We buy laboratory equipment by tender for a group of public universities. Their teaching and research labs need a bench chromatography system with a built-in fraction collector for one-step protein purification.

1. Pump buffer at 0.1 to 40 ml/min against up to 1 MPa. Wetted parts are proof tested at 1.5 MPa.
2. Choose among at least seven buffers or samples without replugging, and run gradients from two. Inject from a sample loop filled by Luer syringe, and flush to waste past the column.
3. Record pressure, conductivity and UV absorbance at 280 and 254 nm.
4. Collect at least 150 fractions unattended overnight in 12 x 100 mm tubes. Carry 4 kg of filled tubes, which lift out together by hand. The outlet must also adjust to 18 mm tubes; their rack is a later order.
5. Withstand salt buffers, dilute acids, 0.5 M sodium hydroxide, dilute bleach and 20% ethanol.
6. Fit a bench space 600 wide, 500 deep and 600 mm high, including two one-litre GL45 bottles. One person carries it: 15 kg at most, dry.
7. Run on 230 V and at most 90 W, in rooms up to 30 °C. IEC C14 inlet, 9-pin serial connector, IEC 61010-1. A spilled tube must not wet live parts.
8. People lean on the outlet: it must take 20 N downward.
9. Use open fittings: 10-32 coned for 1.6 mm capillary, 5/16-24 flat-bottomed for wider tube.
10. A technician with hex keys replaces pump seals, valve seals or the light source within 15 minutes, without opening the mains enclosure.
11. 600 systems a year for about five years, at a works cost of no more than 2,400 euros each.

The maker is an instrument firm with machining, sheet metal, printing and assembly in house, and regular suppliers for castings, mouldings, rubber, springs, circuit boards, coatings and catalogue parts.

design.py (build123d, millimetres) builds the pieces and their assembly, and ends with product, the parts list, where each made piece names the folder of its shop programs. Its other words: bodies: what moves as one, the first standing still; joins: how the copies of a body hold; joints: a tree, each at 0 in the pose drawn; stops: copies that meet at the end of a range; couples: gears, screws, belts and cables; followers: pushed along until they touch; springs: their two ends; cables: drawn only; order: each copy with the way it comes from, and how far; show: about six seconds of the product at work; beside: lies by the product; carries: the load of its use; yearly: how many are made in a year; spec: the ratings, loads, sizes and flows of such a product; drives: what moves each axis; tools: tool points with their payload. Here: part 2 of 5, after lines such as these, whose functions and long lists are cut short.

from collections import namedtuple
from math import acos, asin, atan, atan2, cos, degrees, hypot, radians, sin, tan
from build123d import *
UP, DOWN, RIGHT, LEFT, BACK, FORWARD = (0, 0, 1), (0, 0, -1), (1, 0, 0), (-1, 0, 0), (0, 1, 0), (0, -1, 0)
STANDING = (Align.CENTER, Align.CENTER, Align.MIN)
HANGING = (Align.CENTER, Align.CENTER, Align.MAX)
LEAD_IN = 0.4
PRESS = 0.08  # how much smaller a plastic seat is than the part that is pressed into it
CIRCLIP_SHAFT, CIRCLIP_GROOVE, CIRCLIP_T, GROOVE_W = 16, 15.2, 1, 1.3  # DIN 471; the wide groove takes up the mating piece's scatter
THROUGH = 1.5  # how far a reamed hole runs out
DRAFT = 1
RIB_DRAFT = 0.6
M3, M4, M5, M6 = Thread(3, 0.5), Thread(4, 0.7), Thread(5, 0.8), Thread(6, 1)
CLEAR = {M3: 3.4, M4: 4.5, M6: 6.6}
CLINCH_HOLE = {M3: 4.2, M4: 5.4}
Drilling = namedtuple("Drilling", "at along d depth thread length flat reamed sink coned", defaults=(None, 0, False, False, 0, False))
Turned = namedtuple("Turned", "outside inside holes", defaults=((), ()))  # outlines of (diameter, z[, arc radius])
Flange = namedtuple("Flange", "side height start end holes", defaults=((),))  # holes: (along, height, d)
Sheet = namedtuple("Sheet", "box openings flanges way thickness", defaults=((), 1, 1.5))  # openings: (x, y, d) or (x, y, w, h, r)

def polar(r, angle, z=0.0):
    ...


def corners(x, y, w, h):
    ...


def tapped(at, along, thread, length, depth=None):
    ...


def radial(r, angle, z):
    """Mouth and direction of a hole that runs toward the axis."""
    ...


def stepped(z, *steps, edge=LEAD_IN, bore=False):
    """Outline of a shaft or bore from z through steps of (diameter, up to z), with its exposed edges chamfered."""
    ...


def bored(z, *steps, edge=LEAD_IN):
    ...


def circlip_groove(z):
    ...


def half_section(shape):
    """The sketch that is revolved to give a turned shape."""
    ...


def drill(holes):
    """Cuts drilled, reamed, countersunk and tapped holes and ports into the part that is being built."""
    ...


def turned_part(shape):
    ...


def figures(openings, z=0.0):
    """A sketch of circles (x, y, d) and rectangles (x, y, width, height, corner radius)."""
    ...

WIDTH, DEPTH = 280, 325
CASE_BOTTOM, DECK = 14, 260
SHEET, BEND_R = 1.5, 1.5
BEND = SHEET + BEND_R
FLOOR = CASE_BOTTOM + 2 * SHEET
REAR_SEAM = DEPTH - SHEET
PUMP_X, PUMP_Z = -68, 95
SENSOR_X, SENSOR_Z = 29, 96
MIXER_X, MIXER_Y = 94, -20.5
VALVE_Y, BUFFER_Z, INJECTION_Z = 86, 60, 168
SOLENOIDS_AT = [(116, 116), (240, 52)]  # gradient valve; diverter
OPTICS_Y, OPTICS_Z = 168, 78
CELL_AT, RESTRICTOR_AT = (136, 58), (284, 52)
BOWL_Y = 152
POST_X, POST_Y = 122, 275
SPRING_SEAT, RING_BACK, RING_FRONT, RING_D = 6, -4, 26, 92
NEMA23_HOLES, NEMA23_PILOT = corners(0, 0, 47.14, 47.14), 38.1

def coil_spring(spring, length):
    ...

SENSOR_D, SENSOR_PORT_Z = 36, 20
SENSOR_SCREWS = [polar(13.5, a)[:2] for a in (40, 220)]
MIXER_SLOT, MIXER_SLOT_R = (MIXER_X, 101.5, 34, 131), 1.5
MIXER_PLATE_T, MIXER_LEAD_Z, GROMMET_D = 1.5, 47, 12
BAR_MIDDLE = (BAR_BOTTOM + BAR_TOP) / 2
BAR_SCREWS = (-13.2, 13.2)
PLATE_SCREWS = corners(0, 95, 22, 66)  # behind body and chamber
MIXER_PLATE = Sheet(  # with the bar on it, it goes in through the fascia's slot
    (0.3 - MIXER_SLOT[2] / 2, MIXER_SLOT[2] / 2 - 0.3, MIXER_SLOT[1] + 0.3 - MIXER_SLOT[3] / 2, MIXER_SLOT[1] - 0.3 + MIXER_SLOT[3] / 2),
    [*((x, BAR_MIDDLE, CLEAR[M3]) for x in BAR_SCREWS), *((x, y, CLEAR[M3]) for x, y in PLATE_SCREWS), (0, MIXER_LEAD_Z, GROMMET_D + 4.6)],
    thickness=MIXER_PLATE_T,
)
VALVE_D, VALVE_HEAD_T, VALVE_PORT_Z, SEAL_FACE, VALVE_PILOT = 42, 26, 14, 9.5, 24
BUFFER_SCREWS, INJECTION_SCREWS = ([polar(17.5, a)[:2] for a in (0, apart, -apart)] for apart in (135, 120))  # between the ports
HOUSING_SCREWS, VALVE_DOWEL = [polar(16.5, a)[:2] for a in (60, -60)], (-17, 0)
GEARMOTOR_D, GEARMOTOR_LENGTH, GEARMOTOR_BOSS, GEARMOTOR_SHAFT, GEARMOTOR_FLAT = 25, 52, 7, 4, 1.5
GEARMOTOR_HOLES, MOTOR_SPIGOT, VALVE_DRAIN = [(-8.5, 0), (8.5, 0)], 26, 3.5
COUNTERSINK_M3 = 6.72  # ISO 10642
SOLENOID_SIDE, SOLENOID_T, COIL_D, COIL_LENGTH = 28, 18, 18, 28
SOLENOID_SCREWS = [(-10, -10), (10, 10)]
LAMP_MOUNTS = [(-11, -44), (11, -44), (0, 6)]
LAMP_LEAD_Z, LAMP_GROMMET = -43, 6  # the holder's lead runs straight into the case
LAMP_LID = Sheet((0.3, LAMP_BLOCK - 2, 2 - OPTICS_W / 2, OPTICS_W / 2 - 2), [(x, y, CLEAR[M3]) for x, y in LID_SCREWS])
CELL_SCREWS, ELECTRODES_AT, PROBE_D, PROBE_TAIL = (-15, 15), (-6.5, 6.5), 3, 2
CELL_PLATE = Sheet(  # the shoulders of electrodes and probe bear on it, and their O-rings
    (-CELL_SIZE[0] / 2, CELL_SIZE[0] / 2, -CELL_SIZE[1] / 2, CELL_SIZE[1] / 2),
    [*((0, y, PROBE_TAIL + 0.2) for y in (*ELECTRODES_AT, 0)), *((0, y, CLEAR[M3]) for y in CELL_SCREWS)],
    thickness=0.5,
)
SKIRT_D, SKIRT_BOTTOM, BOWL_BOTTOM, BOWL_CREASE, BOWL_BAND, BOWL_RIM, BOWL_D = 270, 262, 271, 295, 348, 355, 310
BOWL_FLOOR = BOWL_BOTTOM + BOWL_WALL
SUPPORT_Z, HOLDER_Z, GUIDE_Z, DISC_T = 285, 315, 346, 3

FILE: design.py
BOWL_SHELL = Turned(
    [(0, BOWL_BOTTOM), (286, BOWL_BOTTOM), (296, 275.5, 5), (302, BOWL_CREASE), (307, BOWL_BAND), (BOWL_D - 0.3, BOWL_BAND), (BOWL_D, BOWL_RIM - 1), (BOWL_D - 2, BOWL_RIM)],
    [(0, BOWL_FLOOR), (285, BOWL_FLOOR), (290, 276.5), (296, BOWL_CREASE), (301, GUIDE_Z), (303.6, GUIDE_Z), (304, BOWL_RIM)],
)
HUB_D, HUB_TOP, BOSS_TOP, BUSH_TOP = 48, 353, 310, 313
SUPPORT_RINGS = (100, 190)
RIB_ANGLES = (5, 60, 120, 180, 240, 300)  # one rib stands out of step, so the discs go in one way only
RIB_T, RIB_SEATS, FLOOR_RIBS = 2.8, (22, 143, 146, 149), 8
DISC_D = {"support": 284.6, "holder": 297, "guide": 303}
DISC_BORE, NOTCH_W = 49.5, 2.8
TUBE_D, TUBE_LENGTH, TUBE_COUNT, TUBE_HOLE = 12, 100, 175, 12.5
SPIRAL_START, SPIRAL_PITCH, TUBE_PITCH = 135, 19.5, 15.5
OUTLET = (-14, -184)  # from the post
OUTLET_R = hypot(POST_X + OUTLET[0], POST_Y + OUTLET[1] - BOWL_Y)
OUTLET_ANGLE = degrees(atan2(POST_Y + OUTLET[1] - BOWL_Y, POST_X + OUTLET[0]))


def tube_places():
    """Radius and angle of each tube on a spiral that runs clockwise inward, and the number of the one under the outlet."""
    spiral = [(SPIRAL_START, 0.0)]
    while len(spiral) < TUBE_COUNT:
        r, angle = spiral[-1]
        step = degrees(TUBE_PITCH / r)
        spiral.append((r - SPIRAL_PITCH * step / 360, angle - step))
    current = min(range(TUBE_COUNT), key=lambda k: abs(spiral[k][0] - OUTLET_R))
    return [(r, angle - spiral[current][1] + OUTLET_ANGLE) for r, angle in spiral], current


SPIRAL, CURRENT_TUBE = tube_places()
TUBES_AT = [polar(r, angle)[:2] for r, angle in SPIRAL]
SPINDLE_D, SPINDLE_FLANGE, WASHER_T = 12, 264, 2
SPINDLE = Turned(
    stepped(DECK - SHEET + 0.2, (11.9, DECK), (36, SPINDLE_FLANGE), (SPINDLE_D - 0.05, BUSH_TOP + 1), edge=0.5),
    holes=[tapped((0, 0, DECK - SHEET + 0.2), UP, M6, 12)],
)
THRUST_WASHER = Turned(stepped(0, (32, WASHER_T), edge=0.3), bored(0, (SPINDLE_D + 0.3, WASHER_T), edge=0.3))
BUSH_TAPER = 2 * (BOSS_TOP - BOWL_BOTTOM) * tan(radians(RIB_DRAFT))
BUSH_D = CIRCLIP_SHAFT + BUSH_TAPER - PRESS
BOWL_BUSH = Turned(
    [
        *stepped(SPINDLE_FLANGE + WASHER_T, (28, BOWL_BOTTOM)), (BUSH_D + PRESS, BOWL_BOTTOM), (CIRCLIP_SHAFT, BOSS_TOP),
        *circlip_groove(BOSS_TOP), (CIRCLIP_SHAFT, BOSS_TOP + GROOVE_W), (CIRCLIP_SHAFT, BUSH_TOP - LEAD_IN), (CIRCLIP_SHAFT - 2 * LEAD_IN, BUSH_TOP),
    ],
    bored(SPINDLE_FLANGE + WASHER_T, (SPINDLE_D + 0.05, BUSH_TOP), edge=0.6),
)


def rim_wall(d, thickness, root, tip):
    """Half section of a drafted ring, d across and so thick at its root."""
    lean = 2 * abs(tip - root) * tan(radians(RIB_DRAFT))
    return half_section(Turned([(d, root), (d - lean, tip)], [(d - 2 * thickness, root), (d - 2 * thickness + lean, tip)]))


def rack_rib():
    """A rib across the bowl's floor and in steps up its wall: the three discs rest on its steps, and its edges key the upper two."""
    lean, levels = tan(radians(RIB_DRAFT)), (BOWL_FLOOR - 1, SUPPORT_Z, HOLDER_Z, GUIDE_Z, GUIDE_Z + 2 * DISC_T)
    steps = [point for r, low, high in zip(RIB_SEATS, levels, levels[1:]) for point in ((r - (high - low) * lean, low), (r, high))]
    with BuildPart() as rib:
        with BuildSketch(Plane.XZ):
            Polygon(*steps, (BOWL_D / 2 - 2, levels[-1]), (149.5, BOWL_CREASE), (145.5, levels[0]), align=None)
        extrude(amount=RIB_T, both=True)
        extrude(figures([(BOWL_D / 2, 0, BOWL_D, RIB_T, 0)], levels[0]), BOWL_RIM - levels[0], taper=RIB_DRAFT, mode=Mode.INTERSECT)
    return rib.part


def make_bowl():
    rib = rack_rib()
    with BuildPart() as bowl:
        revolve(half_section(BOWL_SHELL), Axis.Z)
        revolve(rim_wall(SKIRT_D, 2.4, BOWL_BOTTOM, SKIRT_BOTTOM), Axis.Z)
        revolve(rim_wall(HUB_D, 3.4, BOWL_FLOOR, HUB_TOP), Axis.Z)
        for d in SUPPORT_RINGS:
            revolve(rim_wall(d, 2, BOWL_FLOOR, SUPPORT_Z), Axis.Z)
        extrude(figures([(0, 0, BUSH_D + 6)], BOWL_FLOOR), BOSS_TOP - BOWL_FLOOR, taper=RIB_DRAFT)
        revolve(half_section(Turned([(BUSH_D, BOWL_BOTTOM), (BUSH_D - BUSH_TAPER, BOSS_TOP)])), Axis.Z, mode=Mode.SUBTRACT)
        with Locations(*(Rot(0, 0, angle) for angle in RIB_ANGLES)):
            add(rib)
        with BuildSketch(Plane.XY.offset(BOWL_BOTTOM)):
            with PolarLocations(SKIRT_D / 4 + 9, FLOOR_RIBS):
                Rectangle(SKIRT_D / 2 - 20, 2)
        extrude(amount=-6, taper=DRAFT)
    return bowl.part


def rack_disc(d, notch_from, tubes):
    with BuildPart() as disc:
        with BuildSketch():
            Circle(d / 2)
            Circle(DISC_BORE / 2, mode=Mode.SUBTRACT)
            if tubes:
                with Locations(*(Location(polar(notch_from + 5, angle), (0, 0, angle)) for angle in RIB_ANGLES)):
                    Rectangle(10, NOTCH_W, mode=Mode.SUBTRACT)
                with Locations(*TUBES_AT):
                    Circle(TUBE_HOLE / 2, mode=Mode.SUBTRACT)
        extrude(amount=DISC_T)
    return disc.part


def make_tube_support():
    return rack_disc(DISC_D["support"], 0, False)


def make_tube_holder():
    return rack_disc(DISC_D["holder"], RIB_SEATS[2] - 0.7, True)


def make_tube_guide():
    return rack_disc(DISC_D["guide"], RIB_SEATS[3] - 0.4, True)


def make_spindle():
    return turned_part(SPINDLE)


def make_thrust_washer():
    return turned_part(THRUST_WASHER)


def make_bowl_bush():
    return turned_part(BOWL_BUSH)


# ---------------------------------------------------------------- Bowl drive, under the deck behind the bowl
# A kerb round its two slots keeps spills out of the case, and the hub and the knob's flange roof them over.

KERB_T, KERB_W, ROOF_Z, ROOF_D = 3, 3, 263.5, 32
SLEEVE_D, HUB_OUTSIDE, SLEEVE_Z, SLEEVE_T = 18, 12, 264.5, 5
LEVER_T, LEVER_Z, LEVER_W, LEVER_RELEASE = 3, 253, 28, -5
MOTOR_ARM, SPRING_ARM, KNOB_ARM = 45, 85, 115
LEVER_PIVOT = (MOTOR_ARM, BOWL_Y + (SKIRT_D + SLEEVE_D) / 2 - 0.25)
LEVER_SPRING = dict(wire=0.7, outer=6, active_coils=24, free_length=26)
SPRING_POST, SPRING_POST_HEAD = (LEVER_PIVOT[0] - SPRING_ARM, LEVER_PIVOT[1] - 52), LEVER_Z - 0.5
STUD_D, STUD_SHOULDER = 6, LEVER_Z + LEVER_T + 0.1
LEVER_SPRING_FITTED = LEVER_PIVOT[1] - SPRING_POST[1] - (LEVER_W + M3.d) / 2  # drawn from post to lever, without the hooks round them
CLIP_Z = LEVER_Z - 1.6 - 0.7
PIVOT_STUD = Turned(
    stepped(CLIP_Z - 1.5, (STUD_D - 0.03, CLIP_Z - 0.05), (5, CLIP_Z + 0.7), (STUD_D - 0.03, STUD_SHOULDER), (14, DECK - SHEET), edge=0.2),
    holes=[tapped((0, 0, DECK - SHEET), DOWN, M3, 5.2, 6)],
)
LEVER_OPENINGS = [(-KNOB_ARM, 0, CLEAR[M3]), (-SPRING_ARM, 4 - LEVER_W / 2, 3)]
LEVER_HOLES = [
    Drilling((0, 0, LEVER_T), DOWN, STUD_D + 0.03, LEVER_T + THROUGH, reamed=True),
    Drilling((-MOTOR_ARM, 0, LEVER_T), DOWN, GEARMOTOR_BOSS + 0.05, LEVER_T + THROUGH, reamed=True),
    *(Drilling((x - MOTOR_ARM, y, LEVER_T), DOWN, CLEAR[M3], LEVER_T, sink=COUNTERSINK_M3) for x, y in GEARMOTOR_HOLES),
]
LEVER_KNOB_D = 8
LEVER_KNOB = Turned(
    stepped(0, (LEVER_KNOB_D, ROOF_Z - LEVER_Z - LEVER_T), (ROOF_D, ROOF_Z - LEVER_Z - LEVER_T + 2), (LEVER_KNOB_D, 26), edge=0.5),
    holes=[tapped((0, 0, 0), UP, M3, 8)],
)
LEVER_TRAVEL = KNOB_ARM * sin(radians(-LEVER_RELEASE))
DECK_SLOTS = [  # x, y, width, length
    (LEVER_PIVOT[0] - MOTOR_ARM, LEVER_PIVOT[1] + 2, 7, 12),
    (LEVER_PIVOT[0] - KNOB_ARM + 0.2, LEVER_PIVOT[1] + LEVER_TRAVEL / 2 - 1, LEVER_KNOB_D + 1, LEVER_KNOB_D + LEVER_TRAVEL + 2),
]
HUB_SCREW_Z = SLEEVE_Z + SLEEVE_T / 2
DRIVE_HUB = Turned(
    stepped(ROOF_Z, (SLEEVE_D - 1, SLEEVE_Z), (HUB_OUTSIDE, SLEEVE_Z + SLEEVE_T), edge=0.3),
    bored(ROOF_Z, (GEARMOTOR_SHAFT + 0.03, SLEEVE_Z + SLEEVE_T), edge=0.3),
    [tapped(*radial(HUB_OUTSIDE / 2, 90, HUB_SCREW_Z), M3, 5.8, 5.8)],
)
SLEEVE_BORE = HUB_OUTSIDE - 1  # stretched over the hub's knurl


def lever_outline():
    return figures([(-KNOB_ARM / 2, 0, KNOB_ARM + LEVER_W, LEVER_W, LEVER_W / 2)])


def make_drive_lever():
    with BuildPart() as lever:
        extrude(lever_outline(), LEVER_T)
        extrude(figures(LEVER_OPENINGS), LEVER_T, mode=Mode.SUBTRACT)
        drill(LEVER_HOLES)
    return lever.part


def deck_slots(rim=0.0):
    return [(x, y, w + 2 * rim, length + 2 * rim, w / 2 + rim) for x, y, w, length in DECK_SLOTS]


def make_spill_kerb():
    (x0, y, *size), (x1, *rest) = DECK_SLOTS
    with BuildPart() as kerb:
        extrude(figures([*deck_slots(KERB_W), ((x0 + x1) / 2, y, x0 - x1, 4, 0)]), KERB_T)
        extrude(figures(deck_slots(0.2)), KERB_T, mode=Mode.SUBTRACT)
    return kerb.part


def make_pivot_stud():
    return turned_part(PIVOT_STUD)


def make_lever_knob():
    return turned_part(LEVER_KNOB)


def make_drive_hub():
    return turned_part(DRIVE_HUB)


def make_drive_sleeve():
    with BuildPart() as sleeve:
        Cylinder(SLEEVE_D / 2, SLEEVE_T, align=STANDING)
        Hole(SLEEVE_BORE / 2)
    return sleeve.part


def make_lever_spring():
    return coil_spring(LEVER_SPRING, LEVER_SPRING_FITTED)


# ---------------------------------------------------------------- Post, bracket and column holder

POST_D, POST_TOP, COLLAR_TOP = 13, 526, 264
POST_GROUND, COLLAR_GROOVE = POST_D - 0.05, DECK - SHEET - GROOVE_W
POST = Turned(stepped(FLOOR, (POST_GROUND, POST_TOP), edge=0.6), holes=[tapped((0, 0, FLOOR), UP, M6, 13)])  # it runs through the case to the chassis
POST_COLLAR = Turned(  # a circlip holds its spigot in the deck
    [
        (CIRCLIP_SHAFT - 2 * LEAD_IN, COLLAR_GROOVE - 2), (CIRCLIP_SHAFT, COLLAR_GROOVE - 2 + LEAD_IN), (CIRCLIP_SHAFT, COLLAR_GROOVE), *circlip_groove(COLLAR_GROOVE),
        (CIRCLIP_SHAFT, DECK - SHEET), (CIRCLIP_SHAFT, DECK), *stepped(DECK, (22, COLLAR_TOP), edge=0.8),
    ],
    bored(COLLAR_GROOVE - 2, (POST_D, COLLAR_TOP), edge=0.3),
)
EYE_D, LOWER_EYE, UPPER_EYE, SPINE, HORN_TOP = 32, (383, 393), (455, 468), (17.5, 26), 486
HORN = (5, sum(SPINE) / 2, 10, SPINE[1] - SPINE[0], 2)
KNOB_Z = sum(UPPER_EYE) / 2
SWING, ARM_LIFT = (-34, 45), 15  # the last tube needs -28.3 degrees; the lift takes the shoe over the tubes' rims
STOP_PIN_R, STOP_PIN_ANGLE, STOP_PIN_LENGTH = 12, sum(SWING) / 2 - 90, 30  # a set screw, backed out to free the arm
KEY_PIN, KEY_SCREW, KEYWAY_W, KEYWAY_DEPTH = 2.5, 20, 2.6, 1.5
KEYWAYS = [(FLOOR - 2, FLOOR + 8), (340, 489)]  # at the rear: one clocks the post on a stud in the chassis, the other keys the bracket
GUIDE_SCREW = tapped((-EYE_D / 2, sum(SPINE) / 2, 443), RIGHT, M3, 7)
COIL_WIRE, COIL_R, COIL_TURNS, COIL_PITCH, COIL_BOTTOM, COIL_LEG, COIL_PRELOAD = 1.2, 10, 5, 4.3, 432.7, 22, 120
COIL_TOP = COIL_BOTTOM + COIL_TURNS * COIL_PITCH
BRACKET_HOLES = [
    Drilling((0, 0, LOWER_EYE[0]), UP, POST_D, UPPER_EYE[1] - LOWER_EYE[0] + THROUGH, reamed=True),
    tapped(polar(STOP_PIN_R, STOP_PIN_ANGLE, LOWER_EYE[0]), UP, M4, LOWER_EYE[1] - LOWER_EYE[0] + THROUGH),
    tapped((EYE_D / 2, 0, KNOB_Z), LEFT, M5, 12, 12),
    tapped((0, SPINE[1], KNOB_Z), FORWARD, M4, KEY_SCREW + THROUGH, KEY_SCREW + THROUGH),
    GUIDE_SCREW,
    Drilling((-COIL_R, SPINE[1], COIL_TOP), FORWARD, COIL_WIRE + 0.2, SPINE[1] - SPINE[0]),
]
CLAMP_W, CLAMP_BOTTOM, CLAMP_TOP, CLAMP_CORNER = 24, 493, 528, 4
CLAMP_WAIST, WAIST_DEPTH = (504, 522), 2
BLADE_SCREWS = [(0, 499), (0, 522)]
CLAMP_HOLES = [
    Drilling((0, 0, CLAMP_BOTTOM), UP, POST_D + 0.1, POST_TOP - CLAMP_BOTTOM, flat=True),
    *(tapped((CLAMP_W / 2, y, z), LEFT, M3, 7, 7) for y, z in BLADE_SCREWS),
    tapped((0, CLAMP_W / 2, 510), FORWARD, M4, 7.5, 7.5),
]
HOLDER_BLADE = Sheet((-7, 36, CLAMP_BOTTOM, 532), [(20, 512.5, 7, 28, 3.5), *((y, z, CLEAR[M3]) for y, z in BLADE_SCREWS)])


def keyway_outline(low, high):
    with BuildSketch(Plane.XZ.offset(-POST_GROUND / 2)) as sketch:
        with Locations((0, (low + high) / 2)):
            SlotCenterToCenter(high - low, KEYWAY_W, rotation=90)
    return sketch.sketch


def make_post():
    with BuildPart() as post:
        revolve(half_section(POST), Axis.Z)
        for low, high in KEYWAYS:
            extrude(keyway_outline(low, high), KEYWAY_DEPTH, mode=Mode.SUBTRACT)
        drill(POST.holes)
    return post.part


def make_post_collar():
    return turned_part(POST_COLLAR)


def eye_outline(z):
    with BuildSketch(Plane.XY.offset(z)) as eye:
        Circle(EYE_D / 2)
        Rectangle(EYE_D, SPINE[1], align=(Align.CENTER, Align.MIN))
    return eye.sketch


def make_arm_bracket():
    with BuildPart() as bracket:
        for low, high in (LOWER_EYE, UPPER_EYE):
            extrude(eye_outline(low), high - low)
        extrude(figures([(0, sum(SPINE) / 2, EYE_D, SPINE[1] - SPINE[0], 0)], LOWER_EYE[1]), UPPER_EYE[0] - LOWER_EYE[1])
        extrude(figures([HORN], UPPER_EYE[1]), HORN_TOP - UPPER_EYE[1])
        drill(BRACKET_HOLES)
    return bracket.part


def make_arm_spring():
    with BuildPart() as spring:
        with BuildLine() as wire:
            coil = Helix(COIL_PITCH, COIL_TURNS * COIL_PITCH, COIL_R, center=(0, 0, COIL_BOTTOM), lefthand=True)
        with BuildSketch(Plane(coil @ 0, z_dir=FORWARD)):
            Circle(COIL_WIRE / 2)
        sweep(path=wire.wire(), is_frenet=True)
        for end, way in zip(spring.faces().filter_by(GeomType.PLANE).sort_by(Axis.Z), (BACK, FORWARD)):
            extrude(end, COIL_LEG, dir=way)
    return spring.part


def make_holder_clamp():
    with BuildPart() as clamp:
        extrude(figures([(0, 0, CLAMP_W, CLAMP_W, CLAMP_CORNER)], CLAMP_BOTTOM), CLAMP_TOP - CLAMP_BOTTOM)
        with BuildSketch(Plane.XY.offset(CLAMP_WAIST[0])):
            with PolarLocations(CLAMP_W / 2, 2, start_angle=180, angular_range=180):
                Rectangle(2 * WAIST_DEPTH, CLAMP_W)
        extrude(amount=CLAMP_WAIST[1] - CLAMP_WAIST[0], mode=Mode.SUBTRACT)
        drill(CLAMP_HOLES)
    return clamp.part


# ---------------------------------------------------------------- Delivery arm
# Its origin lies on the post, level with its lower rim. It swings and lifts on the post while the bracket stays locked.
# Lifted, it passes a bridge over the stop pin's slot; let down beyond it, it is parked.

ARM_Z, ARM_H, ARM_WALL, ARM_BLEND, COVER_T = LOWER_EYE[1] + 0.5, 38.5, 2.5, 1, 2
ARM_OUTLINE = [(-35, -205), (-9, -213), (5, -195), (18, -110), (15, 8), (8, 15), (-8, 15), (-15, 8), (-11, -108)]
ARM_FILLET, COVER_GAP = ARM_WALL / 2, 0.2  # in the arm's inside corners; round the cover
ARM_BUSH_D, ARM_BOSS, BRIDGE, BRIDGE_W = 16, 7, (6, 12), 2.5
BRIDGE_ANGLE = STOP_PIN_ANGLE - SWING[1] + degrees(asin((M4.d + BRIDGE_W + 0.3) / 2 / STOP_PIN_R))
ARM_BUSH = Turned(
    stepped(LOWER_EYE[1], (ARM_BUSH_D, ARM_Z + ARM_H), (17.6, UPPER_EYE[0] - ARM_LIFT), edge=0.3),
    bored(LOWER_EYE[1], (POST_D + 0.1, UPPER_EYE[0] - ARM_LIFT), edge=0.3),
)
COVER_SCREWS, PILLAR_TOP = [(1, -32), (3, -95), (-3, -142)], 26
SETTING_AT, SETTING_D = (-7, -196), 4
SPRING_LUG = (-COIL_R - COIL_WIRE / 2 - 1.5 + 0.05, -17, 3, 6, 0)
HOLDER_STEM, LEAD_EXIT, LEAD_HOLE = 8, (15.3, -12, 22), 6
ARM_SEATS = [(0, 0, ARM_BUSH_D - 0.06), (*OUTLET, HOLDER_STEM), (*SETTING_AT, SETTING_D + 0.1)]
ARM_HOLES = [*(Drilling((x, y, ARM_H), DOWN, d, ARM_BOSS + THROUGH, reamed=True) for x, y, d in ARM_SEATS), Drilling(Vector(LEAD_EXIT) + RIGHT, LEFT, LEAD_HOLE, 4.8)]
TUBING_HOLDER = Turned(
    stepped(14, (HOLDER_STEM + 0.05, ARM_H), (10.5, ARM_H + 13), edge=0.6),
    holes=[Drilling((0, 0, ARM_H + 13), DOWN, 3, 29), Drilling((0, 0, 14), UP, 1.55, 9)],  # the nozzle grips the capillary
)
ARM_BOARD_AT = Pos(*OUTLET, 5) * Rot(0, 0, -14)
BOARD_T, SMALL_HOLE, ARM_BOARD_PLUG, SWITCH_PLUG = 1.6, 2.4, (0, 24), (0, 8)
ARM_BOARD_HOLES = [(0, 0, 6), (-6, 14, SMALL_HOLE), (6, 14, SMALL_HOLE)]  # for the drops and two screws
ARM_BOARD = Sheet((-10, 10, -6, 28), ARM_BOARD_HOLES, thickness=BOARD_T)
ARM_BOARD_SCREWS = [tuple((ARM_BOARD_AT * Pos(x, y)).position)[:2] for x, y, d in ARM_BOARD_HOLES[1:]]
DROP_HOLE = 9
SHOE_W, SHOE_T, SHOE_TOP, SHOE_CRANK, SHOE_BOTTOM = 10, 4.6, -0.3, -3.3, -19
SHOE_AT = Vector(POST_X + SETTING_AT[0], POST_Y + SETTING_AT[1] - BOWL_Y)
SHOE_OFFSET = tuple(Vector(polar(SPIRAL[CURRENT_TUBE][0] + (TUBE_D + SHOE_T) / 2 + 0.02, OUTLET_ANGLE)) - SHOE_AT)[:2]
BLADE = Location(SHOE_OFFSET, OUTLET_ANGLE + 90)  # its y points to the tube
TUBE_SWITCH, SWITCH_Z, SWITCH_BUTTON, SWITCH_STROKE = (4, 6, 3.3), -10, (1.8, 2.6), 1  # width, height, depth; it lies in a channel of the blade
CHANNEL_FLOOR = SHOE_T / 2 - TUBE_SWITCH[2] - 0.1
# The shoe's hub turns in the cover, and a key on it ends the turn at 12 and 18 mm tubes. The switch's lead lies in an open slit, and its plug
# passes the hub's hole before the cover goes on. With the shoe's screw out, the cover comes off with board, shoe and switch.
SHOE_HUB, SHOE_HUB_TOP, SHOE_KEY, LEAD_SLIT, SETTING_TURN = 9, 4, 3.6, 1.6, -25
SHOE_SOCKET, SHOE_SCREW_SEAT = 1, -1.3  # heights of the two faces that the shoe's screw draws together
FRICTION_RING = (4, 1.5)
SETTING_KNOB_D, SETTING_KNOB_Z, SETTING_KNOB_H, SETTING_GRIP = 16, ARM_H + 0.8 * FRICTION_RING[1], 9.5, 4
SETTING_KNURL, SETTING_SOCKET, SETTING_SHANK, SETTING_FLAT, FLAT_LENGTH = 3.5, 7.5, 6, 2.3, 3.5
# The knob is pressed on the knurl up to a shoulder. It squeezes the friction ring on the arm's boss, under which the shank bears:
# 25 N hold 0.04 N m, against the 0.007 N m that the tubes put on the shoe.
SETTING_SPINDLE = Turned(
    stepped(SHOE_SOCKET, (SETTING_SHANK, ARM_H - ARM_BOSS), (SETTING_D, SETTING_KNOB_Z), (SETTING_KNURL, SETTING_KNOB_Z + SETTING_SOCKET - 0.5), edge=0.2),
    holes=[tapped((0, 0, SHOE_SOCKET), UP, M3, 7)],
)


def arm_outline(inset=0.0, z=0.0):
    with BuildSketch(Plane.XY.offset(z)) as sketch:
        Polygon(*ARM_OUTLINE, align=None)
        if inset:
            offset(amount=-inset, kind=Kind.INTERSECTION)
    return sketch.sketch


def make_arm(drilled=True):
    ceiling = ARM_H - ARM_WALL
    with BuildPart() as room:
        extrude(arm_outline(ARM_WALL), ceiling, taper=RIB_DRAFT)
        fillet(room.edges().filter_by_position(Axis.Z, 1, ARM_H), ARM_FILLET)
    with BuildPart() as arm:
        extrude(arm_outline(), ARM_H, taper=RIB_DRAFT)
        fillet(arm.edges().group_by(Axis.Z)[-1], ARM_BLEND)
        add(room.part, mode=Mode.SUBTRACT)
        extrude(figures([(x, y, 6.4) for x, y in COVER_SCREWS], ceiling), PILLAR_TOP - ceiling, taper=DRAFT)
        extrude(figures([(0, 0, ARM_BUSH_D + 4), (*OUTLET, HOLDER_STEM + 3.6), (*SETTING_AT, SETTING_D + 3.6)], ceiling), ARM_WALL - ARM_BOSS, taper=DRAFT)
        extrude(figures([SPRING_LUG], ARM_H - ARM_BLEND), 4.5 + ARM_BLEND, taper=DRAFT)
        extrude(figures([(x, y, d - 0.6) for x, y, d in ARM_SEATS], ARM_H - ARM_BOSS), ARM_BOSS, taper=DRAFT, mode=Mode.SUBTRACT)
        extrude(figures([(x, y, 2.4) for x, y in COVER_SCREWS], PILLAR_TOP), ceiling - PILLAR_TOP, taper=RIB_DRAFT, mode=Mode.SUBTRACT)
        drill(ARM_HOLES if drilled else [])
    return arm.part


def pivot_outline(rim, z):
    """The bush's seat and the stop pin's slot, larger all round by rim."""
    with BuildSketch(Plane.XY.offset(z)) as sketch:
        Circle(ARM_BUSH_D / 2 + 0.05 + rim)
        SlotArc(Edge.make_circle(STOP_PIN_R, start_angle=STOP_PIN_ANGLE - SWING[1], end_angle=STOP_PIN_ANGLE - SWING[0]), M4.d + 0.2 + 2 * rim)
    return sketch.sketch


def shoe_keyhole():
    """The room for the shoe's hub, and for its key from stop to stop."""
    reach, angle = hypot(*SHOE_OFFSET), degrees(atan2(SHOE_OFFSET[1], SHOE_OFFSET[0]))
    with BuildSketch() as keyhole:
        Circle(SHOE_HUB / 2 + 0.1)
        SlotArc(Edge.make_circle(reach, start_angle=angle + SETTING_TURN, end_angle=angle), SHOE_KEY + 0.2)
        for end in (angle + SETTING_TURN, angle):
            with Locations(Location(polar(reach / 2, end), (0, 0, end))):
                Rectangle(reach, SHOE_KEY + 0.2)
    return keyhole.sketch


def make_arm_cover():
    with BuildPart() as cover:
        with BuildSketch() as plate:
            add(arm_outline(ARM_WALL + COVER_GAP))
            fillet(plate.vertices(), ARM_FILLET)
        extrude(amount=COVER_T)
        extrude(pivot_outline(COVER_T - 0.2, COVER_T), BRIDGE[1] - COVER_T, taper=RIB_DRAFT)
        for end in (0, BRIDGE[1]):
            extrude(pivot_outline(0, BRIDGE[0]), end - BRIDGE[0], taper=-RIB_DRAFT, mode=Mode.SUBTRACT)
        with BuildSketch(Plane.XY.offset(BRIDGE[0])):
            with PolarLocations(STOP_PIN_R, 1, start_angle=BRIDGE_ANGLE):
                Rectangle(M4.d + 2, BRIDGE_W)
        extrude(amount=BRIDGE[1] - BRIDGE[0], taper=RIB_DRAFT)
        extrude(figures([(x, y, 11.4) for x, y in COVER_SCREWS], COVER_T), PILLAR_TOP - COVER_T, taper=DRAFT)
        extrude(figures([(x, y, 7.8) for x, y in COVER_SCREWS]), PILLAR_TOP - COVER_T, taper=DRAFT, mode=Mode.SUBTRACT)
        extrude(figures([(x, y, 3.2) for x, y in COVER_SCREWS], PILLAR_TOP), -COVER_T, mode=Mode.SUBTRACT)
        extrude(figures([(x, y, 5) for x, y in ARM_BOARD_SCREWS], COVER_T), ARM_BOARD_AT.position.Z - COVER_T, taper=DRAFT)
        extrude(figures([(x, y, 1.7) for x, y in ARM_BOARD_SCREWS]), ARM_BOARD_AT.position.Z, mode=Mode.SUBTRACT)
        with BuildSketch():
            with Locations(ARM_BOARD_AT * Pos(0, 0, -ARM_BOARD_AT.position.Z)):
                Circle(DROP_HOLE / 2)
            with Locations(SETTING_AT):
                add(shoe_keyhole())
        extrude(amount=COVER_T, mode=Mode.SUBTRACT)
    return cover.part


def make_arm_bush():
    return turned_part(ARM_BUSH)


def make_tubing_holder():
    return turned_part(TUBING_HOLDER)


def make_setting_spindle():
    with BuildPart() as spindle:
        revolve(half_section(SETTING_SPINDLE), Axis.Z)
        extrude(figures([(0, -SETTING_FLAT - 1, SETTING_SHANK + 1, 2, 0)], SHOE_SOCKET), FLAT_LENGTH, mode=Mode.SUBTRACT)
        drill(SETTING_SPINDLE.holes)
    return spindle.part


def make_sensor_shoe():
    """A crank with a blade that rides on the tubes and carries their switch; turning it sets the outlet over small or large tubes."""
    with BuildPart() as shoe:
        with BuildSketch(Plane.XY.offset(SHOE_TOP)):
            Circle(SHOE_HUB / 2 + 0.6)
            SlotCenterPoint(Vector(SHOE_OFFSET) / 2, SHOE_OFFSET, SHOE_T + 0.6)
            with Locations(BLADE):
                RectangleRounded(SHOE_W + 1, SHOE_T + 1, 2)
        extrude(amount=SHOE_CRANK - SHOE_TOP)
        with BuildSketch(Plane.XY.offset(SHOE_CRANK)):
            with Locations(BLADE):
                RectangleRounded(SHOE_W, SHOE_T, 1.5)
                with Locations((0, CHANNEL_FLOOR)):
                    Rectangle(TUBE_SWITCH[0], SHOE_T, align=(Align.CENTER, Align.MIN), mode=Mode.SUBTRACT)
        extrude(amount=SHOE_BOTTOM - SHOE_CRANK, taper=RIB_DRAFT)
        extrude(figures([(0, 0, SHOE_HUB)], SHOE_TOP), SHOE_HUB_TOP - SHOE_TOP, taper=RIB_DRAFT)
        with BuildSketch(Plane.XY.offset(SHOE_TOP)):
            SlotCenterPoint(Vector(SHOE_OFFSET) / 2, SHOE_OFFSET, SHOE_KEY)
        extrude(amount=COVER_T - SHOE_TOP)
        with BuildSketch(Plane.XY.offset(SHOE_CRANK)):
            with Locations(BLADE * Pos(0, SHOE_T / 2)):
                SlotCenterToCenter(SHOE_T, LEAD_SLIT, rotation=90)
        extrude(amount=COVER_T - SHOE_CRANK, mode=Mode.SUBTRACT)
        with BuildSketch(Plane.XY.offset(SHOE_SOCKET)):
            Circle((SETTING_SHANK + 0.05) / 2)
            with Locations((0, -SETTING_FLAT - 0.02)):
                Rectangle(SETTING_SHANK, 2, align=(Align.CENTER, Align.MAX), mode=Mode.SUBTRACT)
        extrude(amount=SHOE_HUB_TOP - SHOE_SOCKET, mode=Mode.SUBTRACT)
        drill(Drilling((0, 0, SHOE_CRANK), UP, d, top - SHOE_CRANK, flat=True) for d, top in ((6.2, SHOE_SCREW_SEAT), (3.2, SHOE_SOCKET)))
    return shoe.part


def make_setting_knob():
    with BuildPart() as knob:
        extrude(figures([(0, 0, SETTING_KNOB_D)]), 3, taper=DRAFT)
        extrude(figures([(0, 0, SETTING_KNOB_D - 0.6, SETTING_GRIP, 1)], 3), SETTING_KNOB_H - 3, taper=DRAFT)
        extrude(figures([(0, 0, 8)], 3), SETTING_KNOB_H - 3.5, taper=DRAFT)
        Cylinder((SETTING_KNURL - PRESS) / 2, SETTING_SOCKET, align=STANDING, mode=Mode.SUBTRACT)
    return knob.part


# ---------------------------------------------------------------- Fascia, display and keys
# Their z points forward from the seam; y is the height. The fascia pushes on from the front, by ball studs in rubber sockets.

FASCIA_T, FASCIA_WALL, FASCIA_BLEND, PAD_W = 8, 2.5, 1.2, 274
SLOT_WALL = 2  # round the mixer's slot
UPPER_PAD = [(180, 17), (256, 13.5)]  # height, and how far it stands forward
LOWER_PAD = [(36, 10.5), (100, 15.3), (167, 17)]
PAD_SLOPE = degrees(atan2(UPPER_PAD[1][1] - UPPER_PAD[0][1], UPPER_PAD[1][0] - UPPER_PAD[0][0]))
DISPLAY_X, DISPLAY_Z, WINDOW_MOUTH, WINDOW_THROAT, WINDOW_SEAT = -66, 226.5, (95, 24), (87, 19), 11.5
PANE = Sheet((-47, 47, -12.5, 12.5), [], thickness=1)
LCD_SIZE, LCD_SCREWS = (116, 37), corners(DISPLAY_X, DISPLAY_Z, 108, 29)  # 2 x 20 module, 13.5 thick with its backlight
LCD_BEZEL, LCD_CHIPS = 8.7, 3.2  # before and behind its board
LCD_BACK = WINDOW_SEAT - PANE.thickness - LCD_BEZEL - BOARD_T
KEYPAD_X, KEYPAD_Z, KEYPAD_SIZE, FOIL_T = 65, 219, (116, 50), 0.5
KEY_D, KEYS_AT, ROCKER_D, ROCKER_X, KEY_TOP = 16, corners(45.5, KEYPAD_Z, 21, 21), 39, 94, 16.6
ARROWS_AT = [(ROCKER_X + x, KEYPAD_Z + y) for x, y, z in (polar(12, 90 * k) for k in range(4))]
KEY_OPENINGS = [*((x, y, KEY_D + 0.8) for x, y in KEYS_AT), (ROCKER_X, KEYPAD_Z, ROCKER_D + 0.8)]
BOARD_BACK, SWITCH_H = 3.5, 2.1
BOARD_FRONT = BOARD_BACK + BOARD_T
MAT, MAT_WEB = (71, KEYPAD_Z, 95, 48, 3), (10.3, 11.3)
KEY_BOARD_SCREWS = corners(MAT[0], KEYPAD_Z, 105, 40)
FASCIA_STUDS = [(-114, 56), (62, 56), (-104, 188), (104, 188), (3, 232)]
STUD_SOCKET, STUD_BALL, STUD_FOOT = 7, 5, SHEET + 2
FOIL_AT = Pos(KEYPAD_X, KEYPAD_Z, UPPER_PAD[0][1] + (KEYPAD_Z - UPPER_PAD[0][0]) * tan(radians(PAD_SLOPE))) * Rot(PAD_SLOPE, 0, 0) * Pos(0, 0, -FOIL_T)

KEYPAD_FOIL = Sheet(
    (-KEYPAD_SIZE[0] / 2, KEYPAD_SIZE[0] / 2, -KEYPAD_SIZE[1] / 2, KEYPAD_SIZE[1] / 2),
    [(x - KEYPAD_X, y - KEYPAD_Z, d) for x, y, d in KEY_OPENINGS],
    thickness=FOIL_T,
)


def fascia_body(inset):
    """The fascia as a solid, smaller all round by inset: a frame with a sloping and a bowed face on it."""
    with BuildPart() as faces:
        with BuildSketch(Plane.YZ):
            with BuildLine():
                bow = ThreePointArc(*((y, z - inset) for y, z in LOWER_PAD))
                Polyline(bow @ 1, *((y, z - inset) for y, z in UPPER_PAD), (UPPER_PAD[1][0], 0), (LOWER_PAD[0][0], 0), bow @ 0)
            make_face()
        extrude(amount=WIDTH / 2, both=True)
        pads = [(0, (pad[0][0] + pad[-1][0]) / 2, PAD_W - 2 * inset, pad[-1][0] - pad[0][0] - 2 * inset, 0) for pad in (UPPER_PAD, LOWER_PAD)]
        extrude(figures(pads, FASCIA_T - inset), 12, taper=3 * DRAFT, mode=Mode.INTERSECT)
    with BuildPart() as body:
        extrude(figures([(0, (CASE_BOTTOM + DECK) / 2, WIDTH - 2 * inset, DECK - CASE_BOTTOM - 2 * inset, 0)]), FASCIA_T - inset, taper=DRAFT)
        add(faces.part)
    return body.part


def fascia_skin():
    """The outside, blended at the edges and roots of its faces. The roots' blends break off at the mixer's slot."""
    x, y, w, h = MIXER_SLOT
    with BuildPart() as skin:
        add(fascia_body(0))
        fillet([edge for face in skin.faces() if face.normal_at().Z > 0.9 for edge in face.edges()], FASCIA_BLEND)
        extrude(figures([(x, y, w + 2 * (FASCIA_T - SHEET) * tan(radians(DRAFT)), h + 2 * SLOT_WALL, 0)], FASCIA_T), 12, taper=-DRAFT, mode=Mode.SUBTRACT)
    return skin.part


def fascia_room():
    """The hollow behind the skin and round the slot's wall, with its corners rounded by half the wall."""
    x, y, w, h = MIXER_SLOT
    with BuildPart() as room:
        add(fascia_body(FASCIA_WALL))
        extrude(figures([(x, y, w + 2 * SLOT_WALL, h + 2 * SLOT_WALL, 0)], SHEET), 16, taper=-DRAFT, mode=Mode.SUBTRACT)
        fillet(room.edges().filter_by_position(Axis.Z, SHEET + 0.5, 20), FASCIA_BLEND)
    return room.part


def fascia_openings():
    """The mixer's slot and the display's funnel."""
    with BuildPart() as openings:
        extrude(figures([(*MIXER_SLOT, MIXER_SLOT_R)], SHEET), 20, taper=-DRAFT)
        loft([figures([(DISPLAY_X, DISPLAY_Z, *size, 0)], z) for size, z in ((WINDOW_THROAT, WINDOW_SEAT), (WINDOW_MOUTH, 15.7))])
    return openings.part


def make_fascia():
    skin, room, midwall = fascia_skin(), fascia_room(), fascia_body(FASCIA_WALL / 2)
    bosses = [(FASCIA_STUDS, STUD_FOOT, 6, 2.4), (LCD_SCREWS, LCD_BACK + BOARD_T, 4.6, 1.8), (KEY_BOARD_SCREWS, BOARD_FRONT, 4.6, 1.8)]
    with BuildPart() as inside:
        for places, foot, d, pilot in bosses:
            extrude(figures([(*at, d) for at in places], foot), 16, taper=-RIB_DRAFT)
        extrude(figures([(DISPLAY_X, DISPLAY_Z, WINDOW_MOUTH[0] + 1, WINDOW_MOUTH[1] + 3, 0)], WINDOW_SEAT), 6, taper=-DRAFT)
        add(midwall, mode=Mode.INTERSECT)
    with BuildPart() as pilots:
        for places, foot, d, pilot in bosses:
            extrude(figures([(*at, pilot) for at in places], foot), 16, taper=RIB_DRAFT)
        add(room, mode=Mode.INTERSECT)
    with BuildPart() as fascia:
        add(skin)
        add(room, mode=Mode.SUBTRACT)
        add(inside.part)
        add(pilots.part, mode=Mode.SUBTRACT)
        add(fascia_openings(), mode=Mode.SUBTRACT)
        extrude(figures([(PUMP_X, PUMP_Z, RING_D + 0.6), (SENSOR_X, SENSOR_Z, SENSOR_D + 0.6), *KEY_OPENINGS], FASCIA_T - FASCIA_WALL), 14, taper=-DRAFT, mode=Mode.SUBTRACT)
        with Locations(FOIL_AT):
            Box(KEYPAD_SIZE[0] + 0.4, KEYPAD_SIZE[1] + 0.4, 1, align=STANDING, mode=Mode.SUBTRACT)
    return fascia.part


def make_key_mat():
    x, y, w, h, r = MAT
    with BuildPart() as mat:
        extrude(figures([MAT], BOARD_FRONT), MAT_WEB[1] - BOARD_FRONT)
        extrude(figures([(x, y, w - 4, h - 4, r - 2)], BOARD_FRONT), MAT_WEB[0] - BOARD_FRONT, mode=Mode.SUBTRACT)
        extrude(figures([(*at, 4) for at in KEYS_AT + ARROWS_AT], MAT_WEB[0]), BOARD_FRONT + SWITCH_H + 0.2 - MAT_WEB[0])
        extrude(figures([*((*at, KEY_D) for at in KEYS_AT), (ROCKER_X, KEYPAD_Z, ROCKER_D)], MAT_WEB[1]), KEY_TOP - MAT_WEB[1])
        fillet(mat.edges().group_by(Axis.Z)[-1], 0.8)
        with Locations(*(Pos(ROCKER_X, KEYPAD_Z, KEY_TOP) * Rot(0, 0, a) for a in (45, -45))):
            Box(ROCKER_D + 2, 1.4, 2, align=HANGING, mode=Mode.SUBTRACT)
    return mat.part


# ---------------------------------------------------------------- Boards and supply

STANDOFF, BOARD_CORNER, BOARD_HOLE = 10, 2, 3.2
CONTROLLER_AT, CONTROLLER_SIZE = (195, 170), (170, 120)  # on the left panel
CONTROLLER_SCREWS = [*corners(0, 0, CONTROLLER_SIZE[0] - 10, CONTROLLER_SIZE[1] - 10), (0, -CONTROLLER_SIZE[1] / 2 + 5), (0, CONTROLLER_SIZE[1] / 2 - 5)]
CONTROLLER_PLUGS = {
    "supply": (62, -52), "lamp": (42, -52), "diverter": (22, -52), "gradient": (-14, -52), "pump": (-36, -52), "mixer": (-60, -52),
    "pump index": (-77, -34), "buffer motor": (-77, -17), "injection motor": (-77, 0), "buffer code": (-77, 17), "injection code": (-77, 34),
    "keys": (-58, 52), "display": (-26, 52), "detector": (24, 52), "arm": (56, 52), "serial": (77, 28), "bowl motor": (77, -4),
}
DETECTOR_BOARD_AT, DETECTOR_BOARD_SIZE = (200, 190), (100, 64)  # on the right panel
DETECTOR_BOARD_SCREWS = corners(0, 0, DETECTOR_BOARD_SIZE[0] - 10, DETECTOR_BOARD_SIZE[1] - 10)
DETECTOR_PLUGS = {"sample": (-28, -26), "reference": (-10, -26), "conductivity": (9, -26), "pressure": (29, -26), "controller": (14, 26), "pH": (-28, 26), "recorder": (-12, 26)}
KEY_BOARD_SIZE, KEY_BOARD_PLUG = (114, 50), (-6, 0)
KEY_BOARD_HOLES = [(x - MAT[0], y - KEYPAD_Z) for x, y in KEY_BOARD_SCREWS]
SUPPLY_AT, SUPPLY_SIZE = (-70, 205), (97, 129, 30)
SUPPLY_SCREWS = corners(0, 0, 66, 78)
LAMP_DRIVER_AT, LAMP_DRIVER_SIZE, LAMP_DRIVER_SCREWS = (70, 230), (40, 70, 22), [(0, -25), (0, 25)]
EARTHS = [  # the first takes the mains earth, the second the wires to all other panels
    ("Chassis", (70, 300)), ("Chassis", (25, 300)), ("Rear panel", (10, 60)), ("Left panel", (300, 90)), ("Right panel", (300, 110)), ("Deck", (-70, 228)), ("Bulkhead", (-5, 40)),
]
INLET_AT, INLET_CUTOUT, INLET_SCREWS = (88, 85), (27.5, 31.5), (-18, 18)  # fused IEC 60320 C14, clear of drips from the deck's slots
MAINS_SWITCH_AT = (45, 85)
SERIAL_AT, SERIAL_SCREWS = (-60, 195), (-12.5, 12.5)  # 9-pin D connector
SOCKETS_AT, SOCKET_D = {"pH": (30, 195), "recorder": (60, 195), "arm": (105, 225)}, 12
GROMMET_AT = (204, 84)


def bare_board(size, screws, hole):
    with BuildPart() as board:
        extrude(figures([(0, 0, *size, BOARD_CORNER)]), BOARD_T)
        extrude(figures([(x, y, hole) for x, y in screws]), BOARD_T, mode=Mode.SUBTRACT)
    return board.part


def make_controller_board():
    return bare_board(CONTROLLER_SIZE, CONTROLLER_SCREWS, BOARD_HOLE)


def make_detector_board():
    return bare_board(DETECTOR_BOARD_SIZE, DETECTOR_BOARD_SCREWS, BOARD_HOLE)


def make_key_board():
    return bare_board(KEY_BOARD_SIZE, KEY_BOARD_HOLES, SMALL_HOLE)


# ---------------------------------------------------------------- Case
# Four folded panels meet a flat bulkhead and a flat rear panel, with clinch nuts in their flanges.
# The deck is a lid that sheds spills: its skirts lap over side and rear panels, its corners are filled, and a foam strip seals it to bulkhead and fascia.
# The cut edges that a hand meets (vents, skirts, bottom flanges and the rear panel's outline) are broken 0.3 before the coat.

LIP, LIP_NUT, DECK_SKIRT, SEAM = 18, 9.5, 11, 0.3
LIP_END = WIDTH / 2 - LIP - 1
DECK_HALF, DECK_FRONT, DECK_REAR, REAR_SKIRT = WIDTH / 2 + SEAM + SHEET, 2.5, DEPTH + SHEET, 16
SIDE_TOP, REAR_TOP = DECK - 2.5, DECK - 3.5  # under the skirts
DECK_SPAN, STANDOFF_M4 = (BEND - DECK_HALF, DECK_HALF - BEND), (7.1, DECK_FRONT + SHEET)
DECK_SEAL, DECK_SEAL_TOP = (3.5, 5), DECK - 0.3  # thick and high; two standoffs keep the skirt so far off that it is squeezed by 29%
SIDE_NUTS, FLOOR_NUTS, DECK_NUTS = (50, 185), (-70, 70), (-110, 110)
BOTTOM_SCREWS = corners(0, REAR_SEAM / 2, WIDTH - 2 * LIP_NUT, 180)
FEET_AT, FOOT_D = corners(0, REAR_SEAM / 2, 210, 255), 25
DECK_SCREWS = [(x, DECK - LIP_NUT) for x in DECK_NUTS]
FRAME_SCREWS = [
    *((side * (WIDTH / 2 - LIP_NUT), z) for side in (-1, 1) for z in SIDE_NUTS),
    *((x, FLOOR - SHEET + LIP_NUT) for x in FLOOR_NUTS),
    *DECK_SCREWS,
]
VENT_W = 4
SIDE_SLOTS = [(y, z, 44, VENT_W, VENT_W / 2) for y, z in ((178, 234), (232, 234), (286, 234), (286, 151))]
VALVES_AT = [(VALVE_Y, BUFFER_Z), (VALVE_Y, INJECTION_Z)]
DISPLAY_PLUG, HEAD_RELIEF = (DISPLAY_X, DISPLAY_Z - 14.5), 6  # a flange is notched for the heads of the display's screws
POST_STUD = (POST_X, POST_Y + POST_GROUND / 2 - KEYWAY_DEPTH + KEY_PIN / 2 + 0.2)


def shifted(points, x, y, *size):
    return [(x + u, y + v, *size) for u, v in points]


def earth_holes(panel):
    return [(*at, M4.d) for name, at in EARTHS if name == panel]


def end_flanges(sides, start, end, nuts, reliefs=()):
    """The flanges at front and rear; reliefs are notches in the front one."""
    return [Flange(side, LIP, start, end, [*((at, LIP_NUT, CLINCH_HOLE[M4]) for at in nuts), *notches]) for side, notches in zip(sides, (reliefs, ()))]


def side_panel(openings, way, notches=(), reliefs=()):
    bottom = Flange("-y", LIP, BEND, REAR_SEAM - BEND, [*((y, LIP_NUT, CLEAR[M4]) for x, y in BOTTOM_SCREWS if x > 0), *notches])
    front, rear = end_flanges(("-x", "+x"), CASE_BOTTOM + BEND + 0.5, SIDE_TOP, SIDE_NUTS, reliefs)
    corner = (BEND, DECK - SEAM, 2 * (DECK_FRONT + SEAM), 2 * DECK_SKIRT, 1)  # cut away for the deck's front skirt
    return Sheet((0, REAR_SEAM, CASE_BOTTOM, SIDE_TOP), [*SIDE_SLOTS, corner, *openings], [bottom, front._replace(end=DECK - DECK_SKIRT - SEAM), rear], way)


CHASSIS = Sheet(
    (BEND + 0.5 - WIDTH / 2, WIDTH / 2 - BEND - 0.5, 0, REAR_SEAM),
    [
        *shifted(BOTTOM_SCREWS + FEET_AT, 0, 0, CLINCH_HOLE[M4]),
        *shifted(SUPPLY_SCREWS, *SUPPLY_AT, CLEAR[M3]),
        *shifted(LAMP_DRIVER_SCREWS, *LAMP_DRIVER_AT, CLEAR[M3]),
        *earth_holes("Chassis"), (POST_X, POST_Y, CLEAR[M6]), (*POST_STUD, KEY_PIN),
        *((x, 150, VENT_W, 50, VENT_W / 2) for x in range(0, 90, 10)),
    ],
    end_flanges(("-y", "+y"), -LIP_END, LIP_END, FLOOR_NUTS),
)
DECK_PANEL = Sheet(
    (-DECK_HALF, DECK_HALF, DECK_FRONT, DECK_REAR),
    [
        (0, BOWL_Y, SPINDLE_D), (POST_X, POST_Y, CIRCLIP_SHAFT + 0.2), (*LEVER_PIVOT, CLEAR[M3]), (*SPRING_POST, CLEAR[M3]), *earth_holes("Deck"),
        *deck_slots(),
    ],
    [
        *(Flange(side, DECK_SKIRT, DECK_FRONT + BEND, DECK_REAR - BEND) for side in ("-x", "+x")),
        Flange("-y", LIP, *DECK_SPAN, [*((x, LIP_NUT, STANDOFF_M4[0]) for x in DECK_NUTS), *((x, LIP, 2 * (LIP - DECK_SKIRT)) for x in DECK_SPAN)]),
        Flange("+y", REAR_SKIRT, *DECK_SPAN, [(x, LIP_NUT, CLEAR[M4]) for x in DECK_NUTS]),
    ],
    -1,
)
LEFT_PANEL = side_panel(
    [*shifted(CONTROLLER_SCREWS, *CONTROLLER_AT, CLINCH_HOLE[M3]), *earth_holes("Left panel")],
    1,
    reliefs=[(z, WIDTH / 2 + x, HEAD_RELIEF) for x, z in LCD_SCREWS if x < DISPLAY_X],
)
RIGHT_PANEL = side_panel(
    [
        *shifted(VALVES_AT, 0, 0, VALVE_PILOT + 0.3),
        *(hole for at, screws in zip(VALVES_AT, (BUFFER_SCREWS, INJECTION_SCREWS)) for hole in shifted([*screws, *HOUSING_SCREWS, VALVE_DOWEL], *at, CLEAR[M3])),
        *(hole for at in SOLENOIDS_AT for hole in [(*at, COIL_D + 0.5), *shifted(SOLENOID_SCREWS, *at, CLEAR[M3])]),
        *shifted(LAMP_MOUNTS, OPTICS_Y, OPTICS_Z, CLEAR[M4]), (OPTICS_Y, OPTICS_Z + LAMP_LEAD_Z, LAMP_GROMMET),
        *((CELL_AT[0], CELL_AT[1] + v, CLEAR[M3]) for v in CELL_SCREWS), (*CELL_AT, 5, 18, 2.5),
        (*RESTRICTOR_AT, CLEAR[M4]), (*GROMMET_AT, GROMMET_D),
        *shifted(DETECTOR_BOARD_SCREWS, *DETECTOR_BOARD_AT, CLINCH_HOLE[M3]), *earth_holes("Right panel"),
    ],
    -1,
    [(POST_Y, WIDTH / 2 - POST_X, 12)],  # for the head of the post's screw
)
BULKHEAD = Sheet(
    (BEND - WIDTH / 2, WIDTH / 2 - BEND, FLOOR, DECK - BEND),
    [
        *shifted(FRAME_SCREWS, 0, 0, CLEAR[M4]), *shifted(FASCIA_STUDS, 0, 0, STUD_SOCKET),
        (PUMP_X, PUMP_Z, 56.3), *shifted(NEMA23_HOLES, PUMP_X, PUMP_Z, CLEAR[M4]),
        (SENSOR_X, SENSOR_Z, 12), *shifted(SENSOR_SCREWS, SENSOR_X, SENSOR_Z, CLEAR[M3]),
        *((MIXER_X + x, BAR_MIDDLE, 7) for x in BAR_SCREWS), *shifted(PLATE_SCREWS, MIXER_X, 0, CLINCH_HOLE[M3]), (MIXER_X, MIXER_LEAD_Z, GROMMET_D),
        (DISPLAY_X, DISPLAY_Z, LCD_SIZE[0] + 2, LCD_SIZE[1] + 2, 1.5), (MAT[0], KEYPAD_Z, 80, 32, 3), *earth_holes("Bulkhead"),
    ],
)
REAR_PANEL = Sheet(
    (1 - WIDTH / 2, WIDTH / 2 - 1, CASE_BOTTOM + 1, REAR_TOP),
    [
        *((*at, CLINCH_HOLE[M4] if at in DECK_SCREWS else CLEAR[M4]) for at in FRAME_SCREWS),
        (*INLET_AT, *INLET_CUTOUT, 2), *((INLET_AT[0] + u, INLET_AT[1], CLEAR[M3]) for u in INLET_SCREWS),
        (*MAINS_SWITCH_AT, 19.2, 12.9, 0), *earth_holes("Rear panel"),
        (*SERIAL_AT, 19, 11, 2), *((SERIAL_AT[0] + u, SERIAL_AT[1], 3.1) for u in SERIAL_SCREWS),
        *shifted(SOCKETS_AT.values(), 0, 0, SOCKET_D + 0.2),
        *((x, 140, VENT_W, 44, VENT_W / 2) for x in range(-108, 13, 10)),  # none lies over the mains inlet or switch
    ],
)
SIDE_WAYS = {"+x": RIGHT, "-x": LEFT, "+y": BACK, "-y": FORWARD}


def sheet_base(sheet):
    """The corners of what stays flat: x0, x1, y0, y1."""
    bent = [flange.side for flange in sheet.flanges]
    return [edge + sign * BEND * (side in bent) for edge, side, sign in zip(sheet.box, ("-x", "+x", "-y", "+y"), (1, -1, 1, -1))]


def flange_point(sheet, flange, along, height, inset=0.0):
    """A point on a flange's outer face, or inset behind it."""
    edge = sheet.box[("-x", "+x", "-y", "+y").index(flange.side)] - inset * sum(SIDE_WAYS[flange.side])
    return Vector(edge, along, sheet.way * height) if "x" in flange.side else Vector(along, edge, sheet.way * height)


def flange_section(sheet, flange):
    out = Vector(SIDE_WAYS[flange.side])
    plane = Plane(flange_point(sheet, flange, (flange.start + flange.end) / 2, BEND, BEND), x_dir=out, z_dir=out.cross(Vector(0, 0, sheet.way)))
    with BuildSketch(plane) as section:
        Circle(BEND)
        Circle(BEND_R, mode=Mode.SUBTRACT)
        Rectangle(BEND, BEND, align=(Align.MIN, Align.MAX), mode=Mode.INTERSECT)
        with Locations((BEND_R, 0)):
            Rectangle(SHEET, flange.height - BEND, align=(Align.MIN, Align.MIN))
    return section.sketch


def sheet_part(sheet):
    x0, x1, y0, y1 = sheet_base(sheet)
    with BuildPart() as panel:
        extrude(figures([((x0 + x1) / 2, (y0 + y1) / 2, x1 - x0, y1 - y0, 0 if sheet.flanges else 1)]), sheet.way * sheet.thickness)
        if sheet.openings:
            extrude(figures(sheet.openings), sheet.way * sheet.thickness, mode=Mode.SUBTRACT)
        for flange in sheet.flanges:
            extrude(flange_section(sheet, flange), (flange.end - flange.start) / 2, both=True)
            drill(Drilling(flange_point(sheet, flange, along, height), -Vector(SIDE_WAYS[flange.side]), d, SHEET, flat=True) for along, height, d in flange.holes)
    return panel.part


def make_chassis():
    return sheet_part(CHASSIS)


def make_deck():
    return sheet_part(DECK_PANEL)


def make_left_panel():
    return sheet_part(LEFT_PANEL)


def make_right_panel():
    return sheet_part(RIGHT_PANEL)


def make_bulkhead():
    return sheet_part(BULKHEAD)


def make_rear_panel():
    return sheet_part(REAR_PANEL)


def make_mixer_plate():
    return sheet_part(MIXER_PLATE)


def make_lamp_lid():
    return sheet_part(LAMP_LID)


def make_cell_plate():
    return sheet_part(CELL_PLATE)


def make_holder_blade():
    return sheet_part(HOLDER_BLADE)


def make_display_pane():
    return sheet_part(PANE)


def make_keypad_foil():
    return sheet_part(KEYPAD_FOIL)


def make_arm_board():
    return sheet_part(ARM_BOARD)


# ---------------------------------------------------------------- Bought parts, modelled to their outside sizes


def plain(z, *steps, bore=0.0, holes=()):
    """A round part of steps (diameter, up to z)."""
    return turned_part(Turned(stepped(z, *steps, edge=0), stepped(z, (bore, steps[-1][1]), edge=0), holes))


def screw(d, length, head, key, tip=None):
    """A screw whose head has that outline, with a hexagon socket, or a cross recess if key is 0."""
    top = head[-1][1]
    with BuildPart() as piece:
        revolve(half_section(Turned([*(tip or [(0.77 * d, -length), (d, 0.12 * d - length)]), *head])), Axis.Z)
        with BuildSketch(Plane.XY.offset(top)):
            if key:
                RegularPolygon(key / 2, 6, major_radius=False)
            else:
                Rectangle(0.9 * d, 0.2 * d)
                Rectangle(0.2 * d, 0.9 * d)
        extrude(amount=-0.38 * d, mode=Mode.SUBTRACT)
    return piece.part


def cap_screw(d, length):
    head, key = {3: (5.5, 2.5), 4: (7, 3), 6: (10, 5)}[d]
    return screw(d, length, [(d, 0), (head, 0), (head, 0.9 * d), (0.9 * head, d)], key)


def button_screw(d, length):
    head, key = {3: (5.7, 2), 4: (7.6, 2.5)}[d]
    return screw(d, length, [(d, 0), (head, 0), (head, 0.08 * d), (0.55 * head, 0.55 * d, d)], key)
